Keepers of canaries, finches and budgerigars want a wooden bird feeder that looks after itself for several days. It is filled from above with small seed and must keep that seed clean and within reach as it is eaten. The birds leave husks, which should be caught apart from the seed and emptied while the feeder stays filled and in place.

The keeper must see the seed level with the feeder shut. Whatever seed dust clouds must be washable without tools. The lid must stay open by itself, on a shelf or on a wall, because pouring takes both hands.

The feeder lives under cover in an aviary, through damp and dry seasons. Birds gnaw it, so its wood may carry no coating. It stands on a shelf or hangs flat against a wall on screws that are already there. About 2,000 are needed a year.

| Need | Target or limit |
|---|---|
| Seed held, at 0.75 kg/litre | at least 1 kg |
| Grains that must flow unaided | up to 4.5 mm |
| Birds feeding at once, 15 to 40 g each | 4, with 55 mm of foothold each |
| Headroom above the foothold | at least 80 mm |
| Husks caught | at least 0.2 litre |
| Size, shut | at most 300 wide, 120 deep, 260 mm high |
| Mass, full of seed | at most 2.5 kg |
| Wall screws | two, 4 mm round-head to DIN 96, heads 8 mm, 160 mm apart |
| Hand leaning on the foothold | 100 N down |
| Full feeder snatched up by its front | 70 N up |
| Hand pressing on the lid | 30 N down |

**Design reasoning**

## What a kilogram of seed and four birds ask for

A kilogram at 0.75 kg/litre fills 1.33 litres. Four birds at 55 mm need 220 mm of foothold, so I make the box 248 mm wide inside and 260 mm outside. The birds themselves weigh under 2 N. The loads that size the wood come from the keeper's hands: 100 N on the foothold, 70 N at the front and 30 N on the lid.

The 120 mm depth limit is the tight one. Foothold, husk gap, trough and store must all fit behind one another.

## A store that leans over the trough

An upright store wall is the simplest, but the store is then no deeper than its outlet. With a 12.2 mm outlet, even 288 mm wide and 215 mm high, it holds 0.76 litre, or 0.57 kg. Deepening it takes a second, sloping board to bring the seed back to the outlet.

Instead, the front wall of the store leans forward at 63.5° from horizontal, over the birds' trough. The store is 12.2 mm deep at the bottom and 79.6 mm at the top, over 135 mm of height. That gives (12.2 + 79.6) / 2 × 135 × 248 = 1.54 litres, or 1.15 kg, in a box 95 mm deep. Small seed rests at about 28°, so it slides down this wall.

## The heap is the valve

A shutter would need setting for each seed. I let the heap close the outlet itself. The wall's lower edge stands 12 mm above the trough floor. Seed runs out until the heap reaches that edge, and more follows as the birds eat.

For free flow I allow 2.3 grain lengths: 4.5 × 2.3 = 10.4 mm, against 12 mm here. Sunflower seed and peas would bridge.

At 28° the heap runs 12 / tan 28° = 23 mm forward. The trough's front bar is 32 mm from the outlet edge and 9 mm higher than it, so the heap can't run over.

## A window that lifts out

The leaning wall is also the level gauge, so it is a clear pane. With 11 N of seed spread over it, 2 mm acrylic would bow about 7 mm between its ends and alter the outlet. Glass of the same thickness bows about 0.3 mm, so I take 2 mm float glass, 252.5 × 151 mm.

It slides in grooves 2.5 mm wide and 3 mm deep. Pushed fully to one side, it still has 1.5 mm held at the other. Two beech blocks under its ends set the outlet height, their seats cut square to the glass.

With the lid open and the store empty, the keeper pinches the pane at a notch in the upper rail and draws it up. It passes the rail with 1.2 mm to spare.

## Foothold, husk gap and drawer

The perch is a 14 mm beech rod. A 100 N hand at mid-span gives 100 × 248 / 4 = 6,200 N·mm, or 23 MPa. An 8 mm rod would reach 123 MPa, above beech's roughly 100 MPa.

Husks fall through the 18.5 mm between perch and bar. A fixed pit there would have to be tipped out with the seed in place, so a drawer lies below. Ending it under the bar would give 234 × 28 × 15 mm, only 0.1 litre. It therefore runs under the trough to the back and holds 0.27 litre level full.

The drawer's face has a lower lip, and the floor starts 14 mm behind it to admit a finger.

## A lid that stays open against a wall

A lid hinged at the rear edge meets the wall when upright and falls shut. I fix a 29 mm strip along the rear of the roof and hinge the lid to that. The 86 mm lid then leans about 20° past upright before it touches the wall. On a shelf it folds right over onto the strip. The knuckles sit on top, since below the boards they would stop the lid early.

The roof slopes at 27°. This raises the back to 225 mm, so the keyholes for the wall screws lie 15 mm above the seed's brim at 180 mm. The front stays low.

## Boards, and how they are made

Solid boards would move with the seasons: at 1.5% across the grain, a 223 mm back changes by over 3 mm. Plywood hardly moves. At 6 mm it takes 3 mm housings and still leaves 3 mm behind them. Using 9 mm would add about 0.36 kg and take the full feeder to 2.6 kg.

At 2,000 a year no special tooling is needed. The sides are routed to outline; the other panels are sawn from strip, some with a tilted blade for the roof's slope. A router cuts grooves, housings, keyholes and pilots. Each routed panel is therefore worked from one face, and stopped recesses have round corners. The bar is a moulded spruce strip, and the perch is stock rod with turned tenons. All wood is sanded and left bare.

Glass, 20 × 15 mm stainless butt hinges, 2 × 6 mm and 3 × 12 mm stainless screws, 1 × 15 mm stainless brads and 20 mm lengths of 15 × 15 × 1.5 mm stainless angle, ready drilled, are bought.

## Closing the box

Each side first gets its pane block, glued in the rear corner. The back, floor, trough floor, bar, rail and perch go into the left side with water-resistant PVA. The right side closes the box, and brads go in from both ends. The top strip follows, then the pane, lid, hinges and shelf angles. The drawer is glued and pinned separately and slid in last.

## Check against the brief

- **Seed held:** met, 1.15 kg, which lasts four birds about 29 days even at 10 g each a day.
- **Clean seed:** to be tested with birds. Lid and pane cover the store, but the trough is open to droppings from birds on its bar.
- **Grain flow:** to be tested with real seed; the outlet suits grains to about 5 mm by the ratio used.
- **Four birds:** met, 248 mm of perch. The nearest seed lies about 44 mm behind the perch's axis, so small finches' reach needs a test.
- **Headroom:** met, 90 mm from perch to rail.
- **Husks:** to be tested. The tray holds 0.27 litre level, but husks heap under the gap and may need shaking back.
- **Emptying in place:** met when hung, or with the front standing 20 mm out over the shelf's edge, so that a finger can reach behind the lip. Further back on a shelf, only a slot of about 3 mm above the face is left for a fingernail.
- **Size:** met, 290 × 105 × 232 mm with the lid's overhang and the shelf angles. The box alone is 260 mm wide.
- **Full mass:** met, about 2.2 kg when filled level with the pane's top. Heaped up to the lid, it holds 21.6 × 79.6 × 248 mm = 0.43 litre, or 0.32 kg, more: missed, at 1.04 + 1.15 + 0.32 = 2.51 kg plus the trough's seed. A fill line at the pane's top must be added. The empty feeder is 1.04 kg, with birch plywood at about 680 kg/m³. Poplar plywood at 420 kg/m³ would save 0.3 kg, but the notched rail would have to stay birch.
- **Wall screws:** met with keyholes 160 mm apart, provided that the heads stand just over 6 mm off the wall. Each screw carries about 11 N from the full feeder, and 111 N with the 100 N hand right below it. That puts 111 N / (4 mm × 6 mm) = 4.6 MPa on the keyhole, against roughly 40 MPa.
- **Perch, 100 N:** met in the rod, at 23 MPa; the tenon joints are to be tested. Missed by a loose feeder standing 20 mm out over a shelf's edge: even full, it tips forward at about 73 N (22 N × 38 mm / 11.5 mm). Midway along each side's foot, a stainless angle, standing out 15 mm, therefore screws it to the shelf; two 3 × 12 mm stainless screws for this, not in the model yet, are to be packed with the feeder. With the feeder empty and its lid shut, each angle holds (100 N × 11.5 mm − 10 N × 34 mm) / 27.5 mm / 2 = 15 N. Its hold in 6 mm plywood is to be tested.
- **Lifting, 70 N:** to be tested. The rail sees 5.5 MPa below its thumb notch. Above its sight notch it sees 35 N × 22 mm / 58 mm³ = 13 MPa from a pull at mid-span, and 64 N × 22 mm / 58 mm³ = 24 MPa from one right beside the notch, against roughly 40 MPa for birch plywood with its face grain along the rail. Its butt-glued ends see 35 N / 199 mm² = 0.18 MPa, or 0.32 MPa at the end beside such a pull, and the joint depends on glue more than on brads. If the feeder is snatched up while screwed to a shelf, each angle must hold (70 N × 92 mm − 22 N × 37 mm) / 47.5 mm / 2 = 59 N, or up to (64 N × 92 mm − 11 N × 37 mm) / 47.5 mm = 115 N at the end beside an off-centre pull, which its test has to cover.
- **Lid, 30 N:** met, 30 × 248 / 4 / 516 mm³ = 3.6 MPa, against birch plywood's roughly 40 MPa.
- **Level visible:** met up to a kilogram, missed above it. A plain rail would hide a full store's top 35 mm from a level view, so that the first 0.6 litre is eaten before the level shows. A sight notch 10 mm wide, in the rail's lower edge near its right end, therefore reaches up to 169 mm. Below that lie (12.2 + 74.1) / 2 × 124 × 248 = 1.33 litres, or a kilogram. In a store filled to the pane's top, the first 0.2 litre is still eaten unseen. This stays open: the buyer has yet to be asked whether it will do; if not, a glazed sight slot in one side must reach the brim.
- **Pane washable, lid stays open:** met.
- **Uncoated wood:** met. The hinges are within reach of beaks, and brass contains zinc, so hinges and screws are stainless steel, at some extra cost.
- **Damp and dry seasons:** to be tested on the glued joints.

Standing loose and empty with the lid folded back, the feeder tips backward at about 1.5 N at its top (10 N × 34 mm / 232 mm). It is better hung. On a shelf, the angles at its feet hold it this way too, once they are screwed down.

design.py (build123d, millimetres) builds the pieces and their assembly, and ends with product, the parts list, where each made piece names the folder of its shop programs. Its other words: bodies: what moves as one, the first standing still; joins: how the copies of a body hold; joints: a tree, each at 0 in the pose drawn; after: joints that move first; holds_by: the pair that keeps a setting, or hand, or load; stops: copies that meet at the end of a range; order: each copy with the way it comes from, and how far; show: about six seconds of the product at work; comes_out: pulls right out; carries: the load of its use; yearly: how many are made in a year; spec: the ratings, loads, sizes and flows of such a product.

FILE: design.py
"""Gravity feeder for finches' and canaries' seed: a plywood box with a slanted pane, a lid, a perch and a husk drawer."""
from math import atan, cos, degrees, radians, sin, tan

from build123d import *


# Box: x from the middle, y from the front face, z from the underside
WIDTH = 260
DEPTH = 95
PLY = 6
REAR_H = 225  # sides, at the rear edge
SLOPE = 27  # of the roof
RAIL_Z = 145  # top of the opening
FLOOR_Y = 20  # leaves room for a finger behind the drawer's lower lip
HOUSING = 3  # depth of all rebates, housings and mortises
CORNER_R = 3  # at the end of a stopped rebate
FIT = 0.4  # room for glue and the saw's scatter across a housing
INSIDE = WIDTH - 2 * PLY
HOUSED = INSIDE + 2 * HOUSING
BACK_Y = DEPTH - PLY
RISE = tan(radians(SLOPE))
FRONT_H = REAR_H - DEPTH * RISE

# Keyholes in the back, above the seed, for two 4 mm round-head wall screws (DIN 96, head 8)
KEY_PITCH = 160
KEY_Z = 200
KEY_D = 9
KEY_SLOT = 4.5
KEY_RISE = 10  # from the hole's centre to the screw's
KEYHOLES = [(s * KEY_PITCH / 2, KEY_Z) for s in (-1, 1)]

# Trough and perch
BAR_Y = 34
BAR_T = 9
BAR_TOP = 53
BAR_R = 3
TROUGH_TOP = 32  # the trough's floor carries the bar and roofs the drawer
TROUGH_Z = TROUGH_TOP - PLY
TROUGH_Y = BAR_Y + BAR_R
HOUSING_TOP = BAR_TOP + 0.5  # room for the bar to swell
PERCH_D = 14
PERCH_Y = 8.5
PERCH_Z = 47.5
MORTISE_D = 8
TENON_D = MORTISE_D - 0.1
TENON_L = HOUSING - 0.2
TENON_CHAMFER = 0.5

# Husk drawer: the front board is its face
BOARD_H = 37
PLAY = 0.5  # at each end of the face, and under it
BOARD_W = INSIDE - 2 * PLAY
TRAY_W = BOARD_W - 2 * PLAY  # runs 1 clear of each side
TRAY_T = 4  # bottom
TRAY_H = 15  # walls
TRAY_Y = PLY - HOUSING
TRAY_D = BACK_Y - TRAY_Y  # shut, it meets the back
TRAY_INSIDE = TRAY_W - 2 * PLY
LIP = PLY - PLAY  # of the face, below the bottom
GROOVE_TOP = LIP + TRAY_T + FIT  # in the face, for the bottom
REBATE_TOP = LIP + TRAY_T + TRAY_H + CORNER_R  # in the face, for the walls

# Pane and its stops: the outlet of 12 mm passes grains to 5 mm (millet, canary seed, hemp), not sunflower or peas
PANE_ANGLE = 63.5
PANE_Y = 75  # lower front edge, where it sits on the stops
PANE_Z = 44
PANE_T = 2
PANE_W = 252.5
PANE_L = 151
GROOVE_W = 2.5  # takes 2 mm float glass
GROOVE_DEPTH = 3
GROOVE_RUN_ON = 3  # past the pane's edge, behind the stop
STOP_W = 10
STOP_Y = 72
STOP_TOP = 46
NOTCH_W = 30  # thumb notch in the rail, under the lid's overhang, to pinch the pane by
NOTCH_Z = 173
NOTCH_R = 6
SIGHT_W = 10  # sight notch in the rail's lower edge, up to the level of 1 kg of seed
SIGHT_Z = 169
SIGHT_R = 3
SIGHT_X = INSIDE / 2 - 17  # clears the points of the rail's brads

# Roof, measured along the slope
STRIP_W = 29  # from the rear edge of the sides to the middle of the seam
SEAM = 0.5
LID_W = 86
LID_R = 1.5  # eased front edge
HINGE_X = 94  # from the middle
PILOT_D = 1.4  # drilled through, so that no screw bottoms

HINGE_L = 20  # length along the pin
HINGE_W = 15  # width, open flat
HINGE_T = 0.7  # leaf thickness
HINGE_K = 2.7  # knuckle diameter
HINGE_PIN = 1.3  # pin diameter
HINGE_N = 3  # knuckles
HINGE_HOLE = 2.3  # screw hole
HINGE_SINK = 3.7  # countersink diameter, 90 degrees
HINGE_HX = [4.6, 4.6]  # each hole of a leaf: from the pin's axis
HINGE_HY = [-6, 6]  # each hole of a leaf: along the pin, from the middle

# Countersunk wood screws 2 x 6
SCREW_D = 2
SCREW_L = 6  # the tip stays inside the plywood
SCREW_HEAD = 4
SCREW_POINT = 2.4
SCREW_XS = [x + d for x in (-HINGE_X, HINGE_X) for d in HINGE_HY]
SCREW_Y = HINGE_HX[0]
LID_OPEN = 180 + 2 * degrees(atan(HINGE_K / 2 / (STRIP_W + PLY * RISE)))  # the lid lies on the strip's rear edge

# Stainless angles that screw the sides' feet to a shelf
ANGLE_LEG = 15
ANGLE_T = 1.5
ANGLE_L = 20
ANGLE_R = 3  # free corners
ANGLE_Y = DEPTH / 2
ANGLE_HOLE = 10  # holes of either leg, from the heel
ANGLE_SHELF_D = 3.5  # for a 3 mm screw into the shelf
ANGLE_SCREWS = [(ANGLE_Y + d, ANGLE_HOLE) for d in (-5, 5)]  # (y, z) in each side, above the floor's rebate

# Stainless lost-head brads 1 x 15
BRAD_D = 1
BRAD_L = 15
BRAD_HEAD = 1.5
BRAD_RIM = 0.5
BRAD_NECK = 0.6
BRAD_POINT = 1.6
BRAD_PILOT = 0.8
BRAD_END = 10  # from the end of a board
SIDE_BRADS = [  # (y, z) in each side
    *[(DEPTH - PLY / 2, z) for z in (2 * BRAD_END, REAR_H / 2, REAR_H - 2 * BRAD_END)],  # back
    *[(y, PLY / 2) for y in (BACK_Y - BRAD_END, FLOOR_Y + BRAD_END)],  # floor
    *[(y, TROUGH_Z + PLY / 2) for y in (BACK_Y - BRAD_END, TROUGH_Y + BRAD_END)],  # trough floor
    (BAR_Y + BAR_T / 2, BAR_TOP - BRAD_END),  # inner bar
    *[(PLY / 2, z) for z in (RAIL_Z + BRAD_END, FRONT_H - BRAD_END)],  # rail
]
TRAY_BRADS = [  # (x, y) up through the drawer's bottom
    *[(s * (TRAY_W - PLY) / 2, y) for s in (-1, 1) for y in (PLY + BRAD_END, BACK_Y - BRAD_END)],  # its sides
    *[(s * TRAY_W / 4, BACK_Y - PLY / 2) for s in (-1, 1)],  # its back
]
STRIP_BRADS = [(s * (WIDTH - PLY) / 2, BRAD_END) for s in (-1, 1)]  # (x, y) in the top strip

ROOF = Location((0, DEPTH, REAR_H), (SLOPE, 0, 0)) * Pos(0, -STRIP_W, PLY)  # on top of the seam, y up the slope
PANE = Location((0, PANE_Y, PANE_Z), (90 - PANE_ANGLE, 0, 0))  # on its lower front edge, z up the groove
SIDE_OUTLINE = [(0, 0), (0, FRONT_H), (DEPTH, REAR_H), (DEPTH, 0)]
STANDING = (Align.CENTER, Align.MIN, Align.MIN)
HANGING = (Align.CENTER, Align.CENTER, Align.MAX)


def make_left_side():
    """Its inner face lies on x = 0."""
    with BuildPart() as side:
        with BuildSketch(Plane.YZ):
            Polygon(*SIDE_OUTLINE[::-1], align=None)
        extrude(amount=-PLY)
        with BuildSketch(Plane.YZ):
            with Locations((FLOOR_Y - CORNER_R, -PLY)):  # rebate for the floor
                RectangleRounded(DEPTH + PLY, 2 * PLY, CORNER_R, align=Align.MIN)
            with Locations((BACK_Y, 0)):  # rebate for the back
                Rectangle(PLY, REAR_H, align=Align.MIN)
            with Locations((TROUGH_Y, TROUGH_Z)):  # housing for the trough's floor
                Rectangle(DEPTH - TROUGH_Y, PLY + FIT, align=Align.MIN)
            with Locations((BAR_Y - FIT / 2, TROUGH_Z)):  # housing for the inner bar
                RectangleRounded(BAR_T + FIT, HOUSING_TOP - TROUGH_Z, BAR_R + FIT / 2, align=Align.MIN)
            with Locations((PERCH_Y, PERCH_Z)):
                Circle(MORTISE_D / 2)
        extrude(amount=-HOUSING, mode=Mode.SUBTRACT)
        with BuildSketch(Plane.YZ):  # groove for the pane, open at the top
            with Locations(Location((PANE_Y, PANE_Z), 180 - PANE_ANGLE) * Pos(-GROOVE_RUN_ON, 0)):
                SlotOverall(REAR_H, GROOVE_W, align=(Align.MIN, Align.MAX))
        extrude(amount=-GROOVE_DEPTH, mode=Mode.SUBTRACT)
        with Locations(Plane.YZ), Locations(*SIDE_BRADS):
            Hole(BRAD_PILOT / 2)
        with Locations(Plane.YZ), Locations(*ANGLE_SCREWS):
            Hole(PILOT_D / 2)
    return side.part


def make_right_side():
    with BuildPart() as side:
        add(make_left_side().mirror(Plane.YZ))
    return side.part


def bevelled_board(length, height):
    """An upright board whose top edge follows the roof; height is that of its front face."""
    with BuildPart() as board:
        with BuildSketch(Plane.YZ):
            Polygon((0, 0), (PLY, 0), (PLY, height + PLY * RISE), (0, height), align=None)
        extrude(amount=length / 2, both=True)
    return board.part


def make_back():
    with BuildPart() as back:
        add(bevelled_board(HOUSED, REAR_H - PLY * RISE))
        with BuildSketch(Plane.XZ), Locations(*KEYHOLES):
            Circle(KEY_D / 2)
            SlotCenterPoint((0, KEY_RISE / 2), (0, KEY_RISE), KEY_SLOT)
        extrude(amount=-PLY, mode=Mode.SUBTRACT)
    return back.part


def make_upper_rail():
    with BuildPart() as rail:
        add(bevelled_board(INSIDE, FRONT_H - RAIL_Z))
        with BuildSketch(Plane.XZ):
            with Locations((0, NOTCH_Z - RAIL_Z)):
                RectangleRounded(NOTCH_W, NOTCH_W, NOTCH_R, align=(Align.CENTER, Align.MIN))
            with Locations((SIGHT_X, 0)):  # its lower half falls below the rail
                RectangleRounded(SIGHT_W, 2 * (SIGHT_Z - RAIL_Z), SIGHT_R)
        extrude(amount=-PLY, mode=Mode.SUBTRACT)
    return rail.part


def make_floor():
    # Lies in the sides' rebates, and the drawer slides on it
    with BuildPart() as floor:
        Box(HOUSED, BACK_Y - FLOOR_Y, PLY, align=STANDING)
    return floor.part


def make_trough_floor():
    with BuildPart() as floor:
        Box(HOUSED, BACK_Y - TROUGH_Y, PLY, align=STANDING)
    return floor.part


def make_front_board():
    with BuildPart() as board:
        Box(BOARD_W, PLY, BOARD_H, align=STANDING)
        with BuildSketch(Plane.XZ.offset(-PLY)):  # groove and rebates for the tray
            with Locations((0, LIP)):
                Rectangle(BOARD_W, GROOVE_TOP - LIP, align=(Align.CENTER, Align.MIN))
            with Locations((-TRAY_W / 2, LIP), (TRAY_W / 2, LIP)):
                RectangleRounded(2 * PLY, REBATE_TOP - LIP, CORNER_R, align=(Align.CENTER, Align.MIN))
        extrude(amount=HOUSING, mode=Mode.SUBTRACT)
    return board.part


def make_drawer_bottom():
    with BuildPart() as bottom:
        Box(TRAY_W, TRAY_D, TRAY_T, align=STANDING)
    return bottom.part


def make_drawer_side():
    with BuildPart() as side:
        Box(PLY, TRAY_D, TRAY_H, align=STANDING)
    return side.part


def make_drawer_back():
    with BuildPart() as back:
        Box(TRAY_INSIDE, PLY, TRAY_H, align=STANDING)
    return back.part


def make_inner_bar():
    with BuildPart() as bar:
        Box(HOUSED, BAR_T, BAR_TOP - TROUGH_TOP, align=STANDING)
        fillet(bar.edges().filter_by(Axis.X).group_by(Axis.Z)[-1], BAR_R)
    return bar.part


def make_pane_stop():
    with BuildPart() as stop:
        Box(STOP_W, BACK_Y - STOP_Y, STOP_TOP - TROUGH_TOP, align=STANDING)
        # The seat is bevelled square to the pane, so that the glass lands on its whole edge
        split(bisect_by=Plane(Pos(0, -STOP_Y, -TROUGH_TOP) * PANE), keep=Keep.BOTTOM)
    return stop.part


def make_perch():
    # A round tenon on each end sits in the side's mortise
    with BuildPart() as perch:
        Cylinder(PERCH_D / 2, INSIDE)
        Cylinder(TENON_D / 2, INSIDE + 2 * TENON_L)
        ends = perch.edges().group_by(Axis.Z)
        chamfer(ends[0] + ends[-1], TENON_CHAMFER)
    return perch.part


def make_top_strip():
    """Its origin lies on top of the seam; the rear edge is plumb."""
    with BuildPart() as strip:
        with BuildSketch(Plane.YZ):
            Polygon((SEAM / 2, 0), (SEAM / 2, -PLY), (STRIP_W, -PLY), (STRIP_W + PLY * RISE, 0), align=None)
        extrude(amount=WIDTH / 2, both=True)
        with Locations(*[(x, SCREW_Y) for x in SCREW_XS]):
            Hole(PILOT_D / 2)
        with Locations(*STRIP_BRADS):
            Hole(BRAD_PILOT / 2)
    return strip.part


def make_lid():
    """Its origin lies on top of the seam."""
    with BuildPart() as lid:
        with Locations((0, -SEAM / 2)):
            Box(WIDTH, LID_W, PLY, align=(Align.CENTER, Align.MAX, Align.MAX))
        fillet(lid.edges().group_by(Axis.Y)[0].sort_by(Axis.Z)[-1], LID_R)
        with Locations(*[(x, -SCREW_Y) for x in SCREW_XS]):
            Hole(PILOT_D / 2)
    return lid.part


def make_pane():
    with BuildPart() as pane:
        Box(PANE_W, PANE_T, PANE_L, align=STANDING)
    return pane.part


def hinge_helper(side, knuckles):
    pitch = HINGE_L / HINGE_N
    leaf_w = HINGE_W / 2 - HINGE_K / 2 - 0.2
    with BuildPart() as leaf:
        with Locations((side * (HINGE_W - leaf_w) / 2, 0, HINGE_T / 2)):
            Box(leaf_w, HINGE_L, HINGE_T)
        fillet(leaf.edges().filter_by(Axis.Z).group_by(Axis.X)[-1 if side > 0 else 0], HINGE_T / 2)
        for k in knuckles:
            y = -HINGE_L / 2 + (k + 0.5) * pitch
            wide = pitch - 0.15 * (0 < k < HINGE_N - 1)  # play between the knuckles
            with Locations((side * (HINGE_K / 4 + 0.1), y, HINGE_T / 2)):
                Box(HINGE_K / 2 + 0.2, wide, HINGE_T)
            with Locations(Location((0, y, HINGE_K / 2), (90, 0, 0))):
                Cylinder(HINGE_K / 2, wide)
        with Locations(*[(side * x, y, HINGE_T) for x, y in zip(HINGE_HX, HINGE_HY)]):
            CounterSinkHole(HINGE_HOLE / 2, HINGE_SINK / 2, counter_sink_angle=90)
    return leaf.part


def make_hinge_fixed_leaf():
    with BuildPart() as leaf:
        add(hinge_helper(-1, range(0, HINGE_N, 2)))
        with Locations(Location((0, -HINGE_L / 2, HINGE_K / 2), (90, 0, 0)), Location((0, HINGE_L / 2, HINGE_K / 2), (90, 0, 0))):
            Cylinder(HINGE_PIN / 2 + 0.12, 0.8, mode=Mode.SUBTRACT)  # shows the pin's end
        with Locations(Location((0, 0, HINGE_K / 2), (90, 0, 0))):
            Cylinder(HINGE_PIN / 2, HINGE_L)  # the pin, pressed tight in this leaf
    return leaf.part


def make_hinge_moving_leaf():
    with BuildPart() as leaf:
        add(hinge_helper(1, range(1, HINGE_N, 2)))
        with Locations(Location((0, 0, HINGE_K / 2), (90, 0, 0))):
            Cylinder(HINGE_PIN / 2 + 0.03, HINGE_L, mode=Mode.SUBTRACT)
    return leaf.part


def make_shelf_angle():
    """Its foot lies on z = 0, and its upright leg meets the side on x = 0."""
    with BuildPart() as angle:
        Box(ANGLE_LEG, ANGLE_L, ANGLE_T, align=(Align.MIN, Align.CENTER, Align.MIN))
        Box(ANGLE_T, ANGLE_L, ANGLE_LEG, align=(Align.MIN, Align.CENTER, Align.MIN))
        foot_corners = angle.edges().filter_by(Axis.Z).group_by(Axis.X)[-1]
        top_corners = angle.edges().filter_by(Axis.X).group_by(Axis.Z)[-1]
        fillet(foot_corners + top_corners, ANGLE_R)
        with Locations((ANGLE_HOLE, 0, ANGLE_T)):
            Hole(ANGLE_SHELF_D / 2)
        with Locations(*[Location((ANGLE_T, y - ANGLE_Y, z), (0, 90, 0)) for y, z in ANGLE_SCREWS]):
            CounterSinkHole(HINGE_HOLE / 2, SCREW_HEAD / 2, counter_sink_angle=90)
    return angle.part


def make_screw():
    with BuildPart() as screw:
        with BuildSketch(Plane.XZ):
            Polygon((0, 0), (0, -SCREW_L), (0.1, -SCREW_L), (SCREW_D / 2, SCREW_POINT - SCREW_L),
                    (SCREW_D / 2, (SCREW_D - SCREW_HEAD) / 2), (SCREW_HEAD / 2, 0), align=None)
        revolve(axis=Axis.Z)
        Box(SCREW_HEAD, 0.5, 0.5, align=HANGING, mode=Mode.SUBTRACT)  # slot
    return screw.part


def make_brad():
    # The four-sided point is drawn as a cone
    with BuildPart() as brad:
        with BuildSketch(Plane.XZ):
            Polygon((0, 0), (0, -BRAD_L), (0.05, -BRAD_L), (BRAD_D / 2, BRAD_POINT - BRAD_L),
                    (BRAD_D / 2, -BRAD_RIM - BRAD_NECK), (BRAD_HEAD / 2, -BRAD_RIM), (BRAD_HEAD / 2, 0), align=None)
        revolve(axis=Axis.Z)
    return brad.part


if __name__ == "__main__":
    stop, drawer_side, screw, brad = make_pane_stop(), make_drawer_side(), make_screw(), make_brad()
    fixed_leaf, moving_leaf, angle = make_hinge_fixed_leaf(), make_hinge_moving_leaf(), make_shelf_angle()
    head_z = HINGE_T + (SCREW_HEAD - HINGE_SINK) / 2
    assembly = Compound(children=[
        Location((-INSIDE / 2, 0, 0)) * make_left_side(),  # Left side-1
        Location((INSIDE / 2, 0, 0)) * make_right_side(),  # Right side-1
        Location((0, BACK_Y, 0)) * make_back(),  # Back-1
        Location((0, FLOOR_Y, 0)) * make_floor(),  # Floor-1
        Location((0, TROUGH_Y, TROUGH_Z)) * make_trough_floor(),  # Trough floor-1
        Location((0, 0, RAIL_Z)) * make_upper_rail(),  # Upper rail-1
        Location((0, BAR_Y, TROUGH_TOP)) * make_inner_bar(),  # Inner bar-1
        Location((0, PERCH_Y, PERCH_Z), (0, 90, 0)) * make_perch(),  # Perch-1
        *[Location((s * (INSIDE - STOP_W) / 2, STOP_Y, TROUGH_TOP)) * stop for s in (-1, 1)],  # Pane stop
        Location((0, 0, PLAY)) * make_front_board(),  # Front board-1
        Location((0, TRAY_Y, PLY)) * make_drawer_bottom(),  # Drawer bottom-1
        *[Location((s * (TRAY_W - PLY) / 2, TRAY_Y, PLY + TRAY_T)) * drawer_side for s in (-1, 1)],  # Drawer side
        Location((0, BACK_Y - PLY, PLY + TRAY_T)) * make_drawer_back(),  # Drawer back-1
        PANE * make_pane(),  # Pane-1
        ROOF * make_top_strip(),  # Top strip-1
        ROOF * make_lid(),  # Lid-1
        *[ROOF * Location((x, 0), -90) * fixed_leaf for x in (-HINGE_X, HINGE_X)],  # Fixed leaf
        *[ROOF * Location((x, 0), -90) * moving_leaf for x in (-HINGE_X, HINGE_X)],  # Moving leaf
        *[ROOF * Pos(x, y, head_z) * screw for y in (SCREW_Y, -SCREW_Y) for x in SCREW_XS],  # Screw
        *[Location((s * WIDTH / 2, ANGLE_Y, 0), (0, 0, 90 - s * 90)) * angle for s in (-1, 1)],  # Shelf angle
        *[Location((s * (WIDTH / 2 + ANGLE_T), y, z), (0, s * 90, 0)) * screw for s in (-1, 1) for y, z in ANGLE_SCREWS],  # Screw
        *[Location((s * WIDTH / 2, y, z), (0, s * 90, 0)) * brad for s in (-1, 1) for y, z in SIDE_BRADS],  # Brad
        *[ROOF * Pos(x, y) * brad for x, y in STRIP_BRADS],  # Brad
        *[Location((x, y, PLY), (180, 0, 0)) * brad for x, y in TRAY_BRADS],  # Brad
    ])


def copies(name, first, last):
    return [f"{name}-{n}" for n in range(first, last + 1)]


HINGE = "stainless steel butt hinge 20 x 15 x 0.7, 2 screws a leaf, 0.6 kg a pair"
SIDES = ["Left side-1", "Right side-1"]
CROSS_PIECES = ["Back-1", "Floor-1", "Trough floor-1", "Inner bar-1", "Upper rail-1", "Perch-1"]
DRAWER_SIDES = copies("Drawer side", 1, 2)
N_BRADS = len(SIDE_BRADS)
BOX_BRADS = 2 * N_BRADS + len(STRIP_BRADS)
DRAWER_BRADS = copies("Brad", BOX_BRADS + 1, BOX_BRADS + len(TRAY_BRADS))
OFF_ROOF = [0, -sin(radians(SLOPE)), cos(radians(SLOPE))]
UP_GROOVE = [0, -cos(radians(PANE_ANGLE)), sin(radians(PANE_ANGLE))]

product = {
    "name": "Plywood gravity seed feeder",
    "yearly": 2000,
    "pieces": {
        **{name: {"folder": name.lower().replace(" ", "_"), "material": "plywood", "finish": "#f4e6d2 plywood"}
           for name in ("Left side", "Right side", "Back", "Floor", "Trough floor", "Upper rail", "Top strip", "Lid",
                        "Front board", "Drawer bottom", "Drawer side", "Drawer back")},
        "Inner bar": {"folder": "inner_bar", "material": "spruce", "finish": "spruce"},
        "Pane stop": {"folder": "pane_stop", "material": "beech", "finish": "beech"},
        "Perch": {"folder": "perch", "material": "beech", "finish": "beech"},
        "Pane": {"bought": f"float glass {PANE_W} x {PANE_L} x {PANE_T}, edges ground", "material": "glass",
                 "finish": "clear", "grams": round(PANE_W * PANE_L * PANE_T * 0.0025)},
        "Fixed leaf": {"bought": HINGE, "material": "stainless steel 304", "finish": "stainless steel", "grams": 1.3},
        "Moving leaf": {"bought": HINGE, "material": "stainless steel 304", "finish": "stainless steel", "grams": 0.9},
        "Screw": {"bought": f"WOOD {SCREW_D}x{SCREW_L}", "material": "stainless steel 304", "finish": "stainless steel"},
        "Shelf angle": {"bought": f"stainless steel angle {ANGLE_LEG} x {ANGLE_LEG} x {ANGLE_T}, {ANGLE_L} long, drilled",
                        "material": "stainless steel 304", "finish": "stainless steel", "grams": 6.4},
        "Brad": {"bought": "nail 1 x 15, lost head 1.5, stainless steel", "material": "stainless steel 304",
                 "finish": "stainless steel", "grams": 0.092},
    },
    "bodies": {"box": [], "lid": ["Lid-1", *copies("Moving leaf", 1, 2), *copies("Screw", 5, 8)], "pane": ["Pane-1"],
               "drawer": ["Front board-1", "Drawer bottom-1", *DRAWER_SIDES, "Drawer back-1", *DRAWER_BRADS]},

    "joins": [  # water-resistant PVA
        *[[piece, side, "glue"] for piece in [*CROSS_PIECES, "Top strip-1"] for side in SIDES],
        *[[piece, "Back-1", "glue"] for piece in ("Floor-1", "Trough floor-1", "Top strip-1")],
        ["Inner bar-1", "Trough floor-1", "glue"],
        *[[stop, wall, "glue"] for stop, side in zip(copies("Pane stop", 1, 2), SIDES)
          for wall in (side, "Back-1", "Trough floor-1")],
        *[[wall, "Drawer bottom-1", "glue"] for wall in ("Front board-1", *DRAWER_SIDES, "Drawer back-1")],
        *[[side, wall, "glue"] for side in DRAWER_SIDES for wall in ("Front board-1", "Drawer back-1")],
    ],
    "joints": [
        # The lid passes 180 degrees until it lies on the top strip, while the hinges' leaves are still apart
        {"name": "lid", "type": "hinge", "on": "box", "moves": "lid", "axis": [-1, 0, 0], "range": [0, LID_OPEN],
         "at": list((ROOF * Pos(0, 0, HINGE_K / 2)).position)},
        # The pane is pinched at the rail's notch and drawn out for washing; its weight keeps it on its stops
        {"name": "pane", "type": "slide", "on": "box", "moves": "pane", "axis": UP_GROOVE, "range": [0, PANE_L + PLY],
         "at": list(PANE.position), "after": {"lid": LID_OPEN}, "comes_out": True, "holds_by": "hand"},
        # The drawer is pulled by its lower lip, or by its top edge in the slot under the perch
        {"name": "drawer", "type": "slide", "on": "box", "moves": "drawer", "axis": [0, -1, 0], "range": [0, DEPTH],
         "at": [0, BACK_Y / 2, PLY], "comes_out": True},
    ],
    "stops": [
        {"joint": "lid", "at": 0, "between": ["Lid-1", "Left side-1"]},
        {"joint": "lid", "at": LID_OPEN, "between": ["Lid-1", "Top strip-1"]},
        {"joint": "pane", "at": 0, "between": ["Pane-1", "Pane stop-1"]},
        {"joint": "drawer", "at": 0, "between": ["Drawer back-1", "Back-1"]},
    ],
    "order": [
        {"put": ["Left side-1"]},
        *[{"put": [piece], "from": [1, 0, 0], "travel": WIDTH} for piece in ["Pane stop-1", *CROSS_PIECES]],
        {"group": "right", "steps": [{"put": ["Right side-1"]}, {"put": ["Pane stop-2"], "from": [-1, 0, 0], "travel": 20}]},
        {"put": ["@right"], "from": [1, 0, 0], "travel": 20},
        {"put": copies("Brad", 1, N_BRADS), "from": [-1, 0, 0], "travel": 20},
        {"put": copies("Brad", N_BRADS + 1, 2 * N_BRADS), "from": [1, 0, 0], "travel": 20},
        {"put": ["Top strip-1"], "from": OFF_ROOF, "travel": 20},
        {"put": copies("Brad", 2 * N_BRADS + 1, BOX_BRADS), "from": OFF_ROOF, "travel": 20},
        {"put": ["Pane-1"], "from": UP_GROOVE, "travel": PANE_L + PLY},
        {"put": ["Lid-1"], "from": OFF_ROOF, "travel": 20},
        *[{"put": [f"Fixed leaf-{n}", f"Moving leaf-{n}"], "from": OFF_ROOF, "travel": 20} for n in (1, 2)],
        {"put": copies("Screw", 1, 8), "from": OFF_ROOF, "travel": 20},
        {"put": ["Shelf angle-1"], "from": [-1, 0, 0], "travel": 20},
        {"put": ["Shelf angle-2"], "from": [1, 0, 0], "travel": 20},
        {"put": copies("Screw", 9, 10), "from": [-1, 0, 0], "travel": 20},
        {"put": copies("Screw", 11, 12), "from": [1, 0, 0], "travel": 20},
        {"group": "tray", "steps": [
            {"put": ["Drawer bottom-1"]},
            {"put": DRAWER_SIDES, "from": [0, 0, 1], "travel": 20},
            {"put": ["Drawer back-1"], "from": [0, 0, 1], "travel": 20},
            {"put": DRAWER_BRADS, "from": [0, 0, -1], "travel": 20},
            {"put": ["Front board-1"], "from": [0, -1, 0], "travel": 20}]},
        {"put": ["@tray"], "from": [0, -1, 0], "travel": DEPTH},
    ],
    "show": [
        {"move": {"lid": LID_OPEN}, "seconds": 1.2},
        {"move": {"pane": 100}, "seconds": 0.9},
        {"move": {"pane": 0}, "seconds": 0.9},
        {"move": {"lid": 0}, "seconds": 1.2},
        {"move": {"drawer": 50}, "seconds": 0.9},
        {"move": {"drawer": 0}, "seconds": 0.9},
    ],
    # Birds, and a full store, trough and drawer; the seed's push on pane and back stands as its weight
    "carries": [{"on": ["Perch-1"], "newtons": 5}, {"on": ["Pane-1"], "newtons": 14},
                {"on": ["Trough floor-1"], "newtons": 5}, {"on": ["Drawer bottom-1"], "newtons": 2}],

    # A hand leans on the perch, lifts the full feeder by the rail with a jerk, and presses on the lid
    "spec": {"size": [290, 100, 230], "mates": [["Back-1", f"holes {KEY_PITCH}"]],
             "loads": [{"on": "Perch-1", "newtons": 100, "way": [0, 0, -1]},
                       {"on": "Upper rail-1", "newtons": 70, "way": [0, 0, 1]},
                       {"on": "Lid-1", "newtons": 30, "way": [0, 0, -1]}]},
}
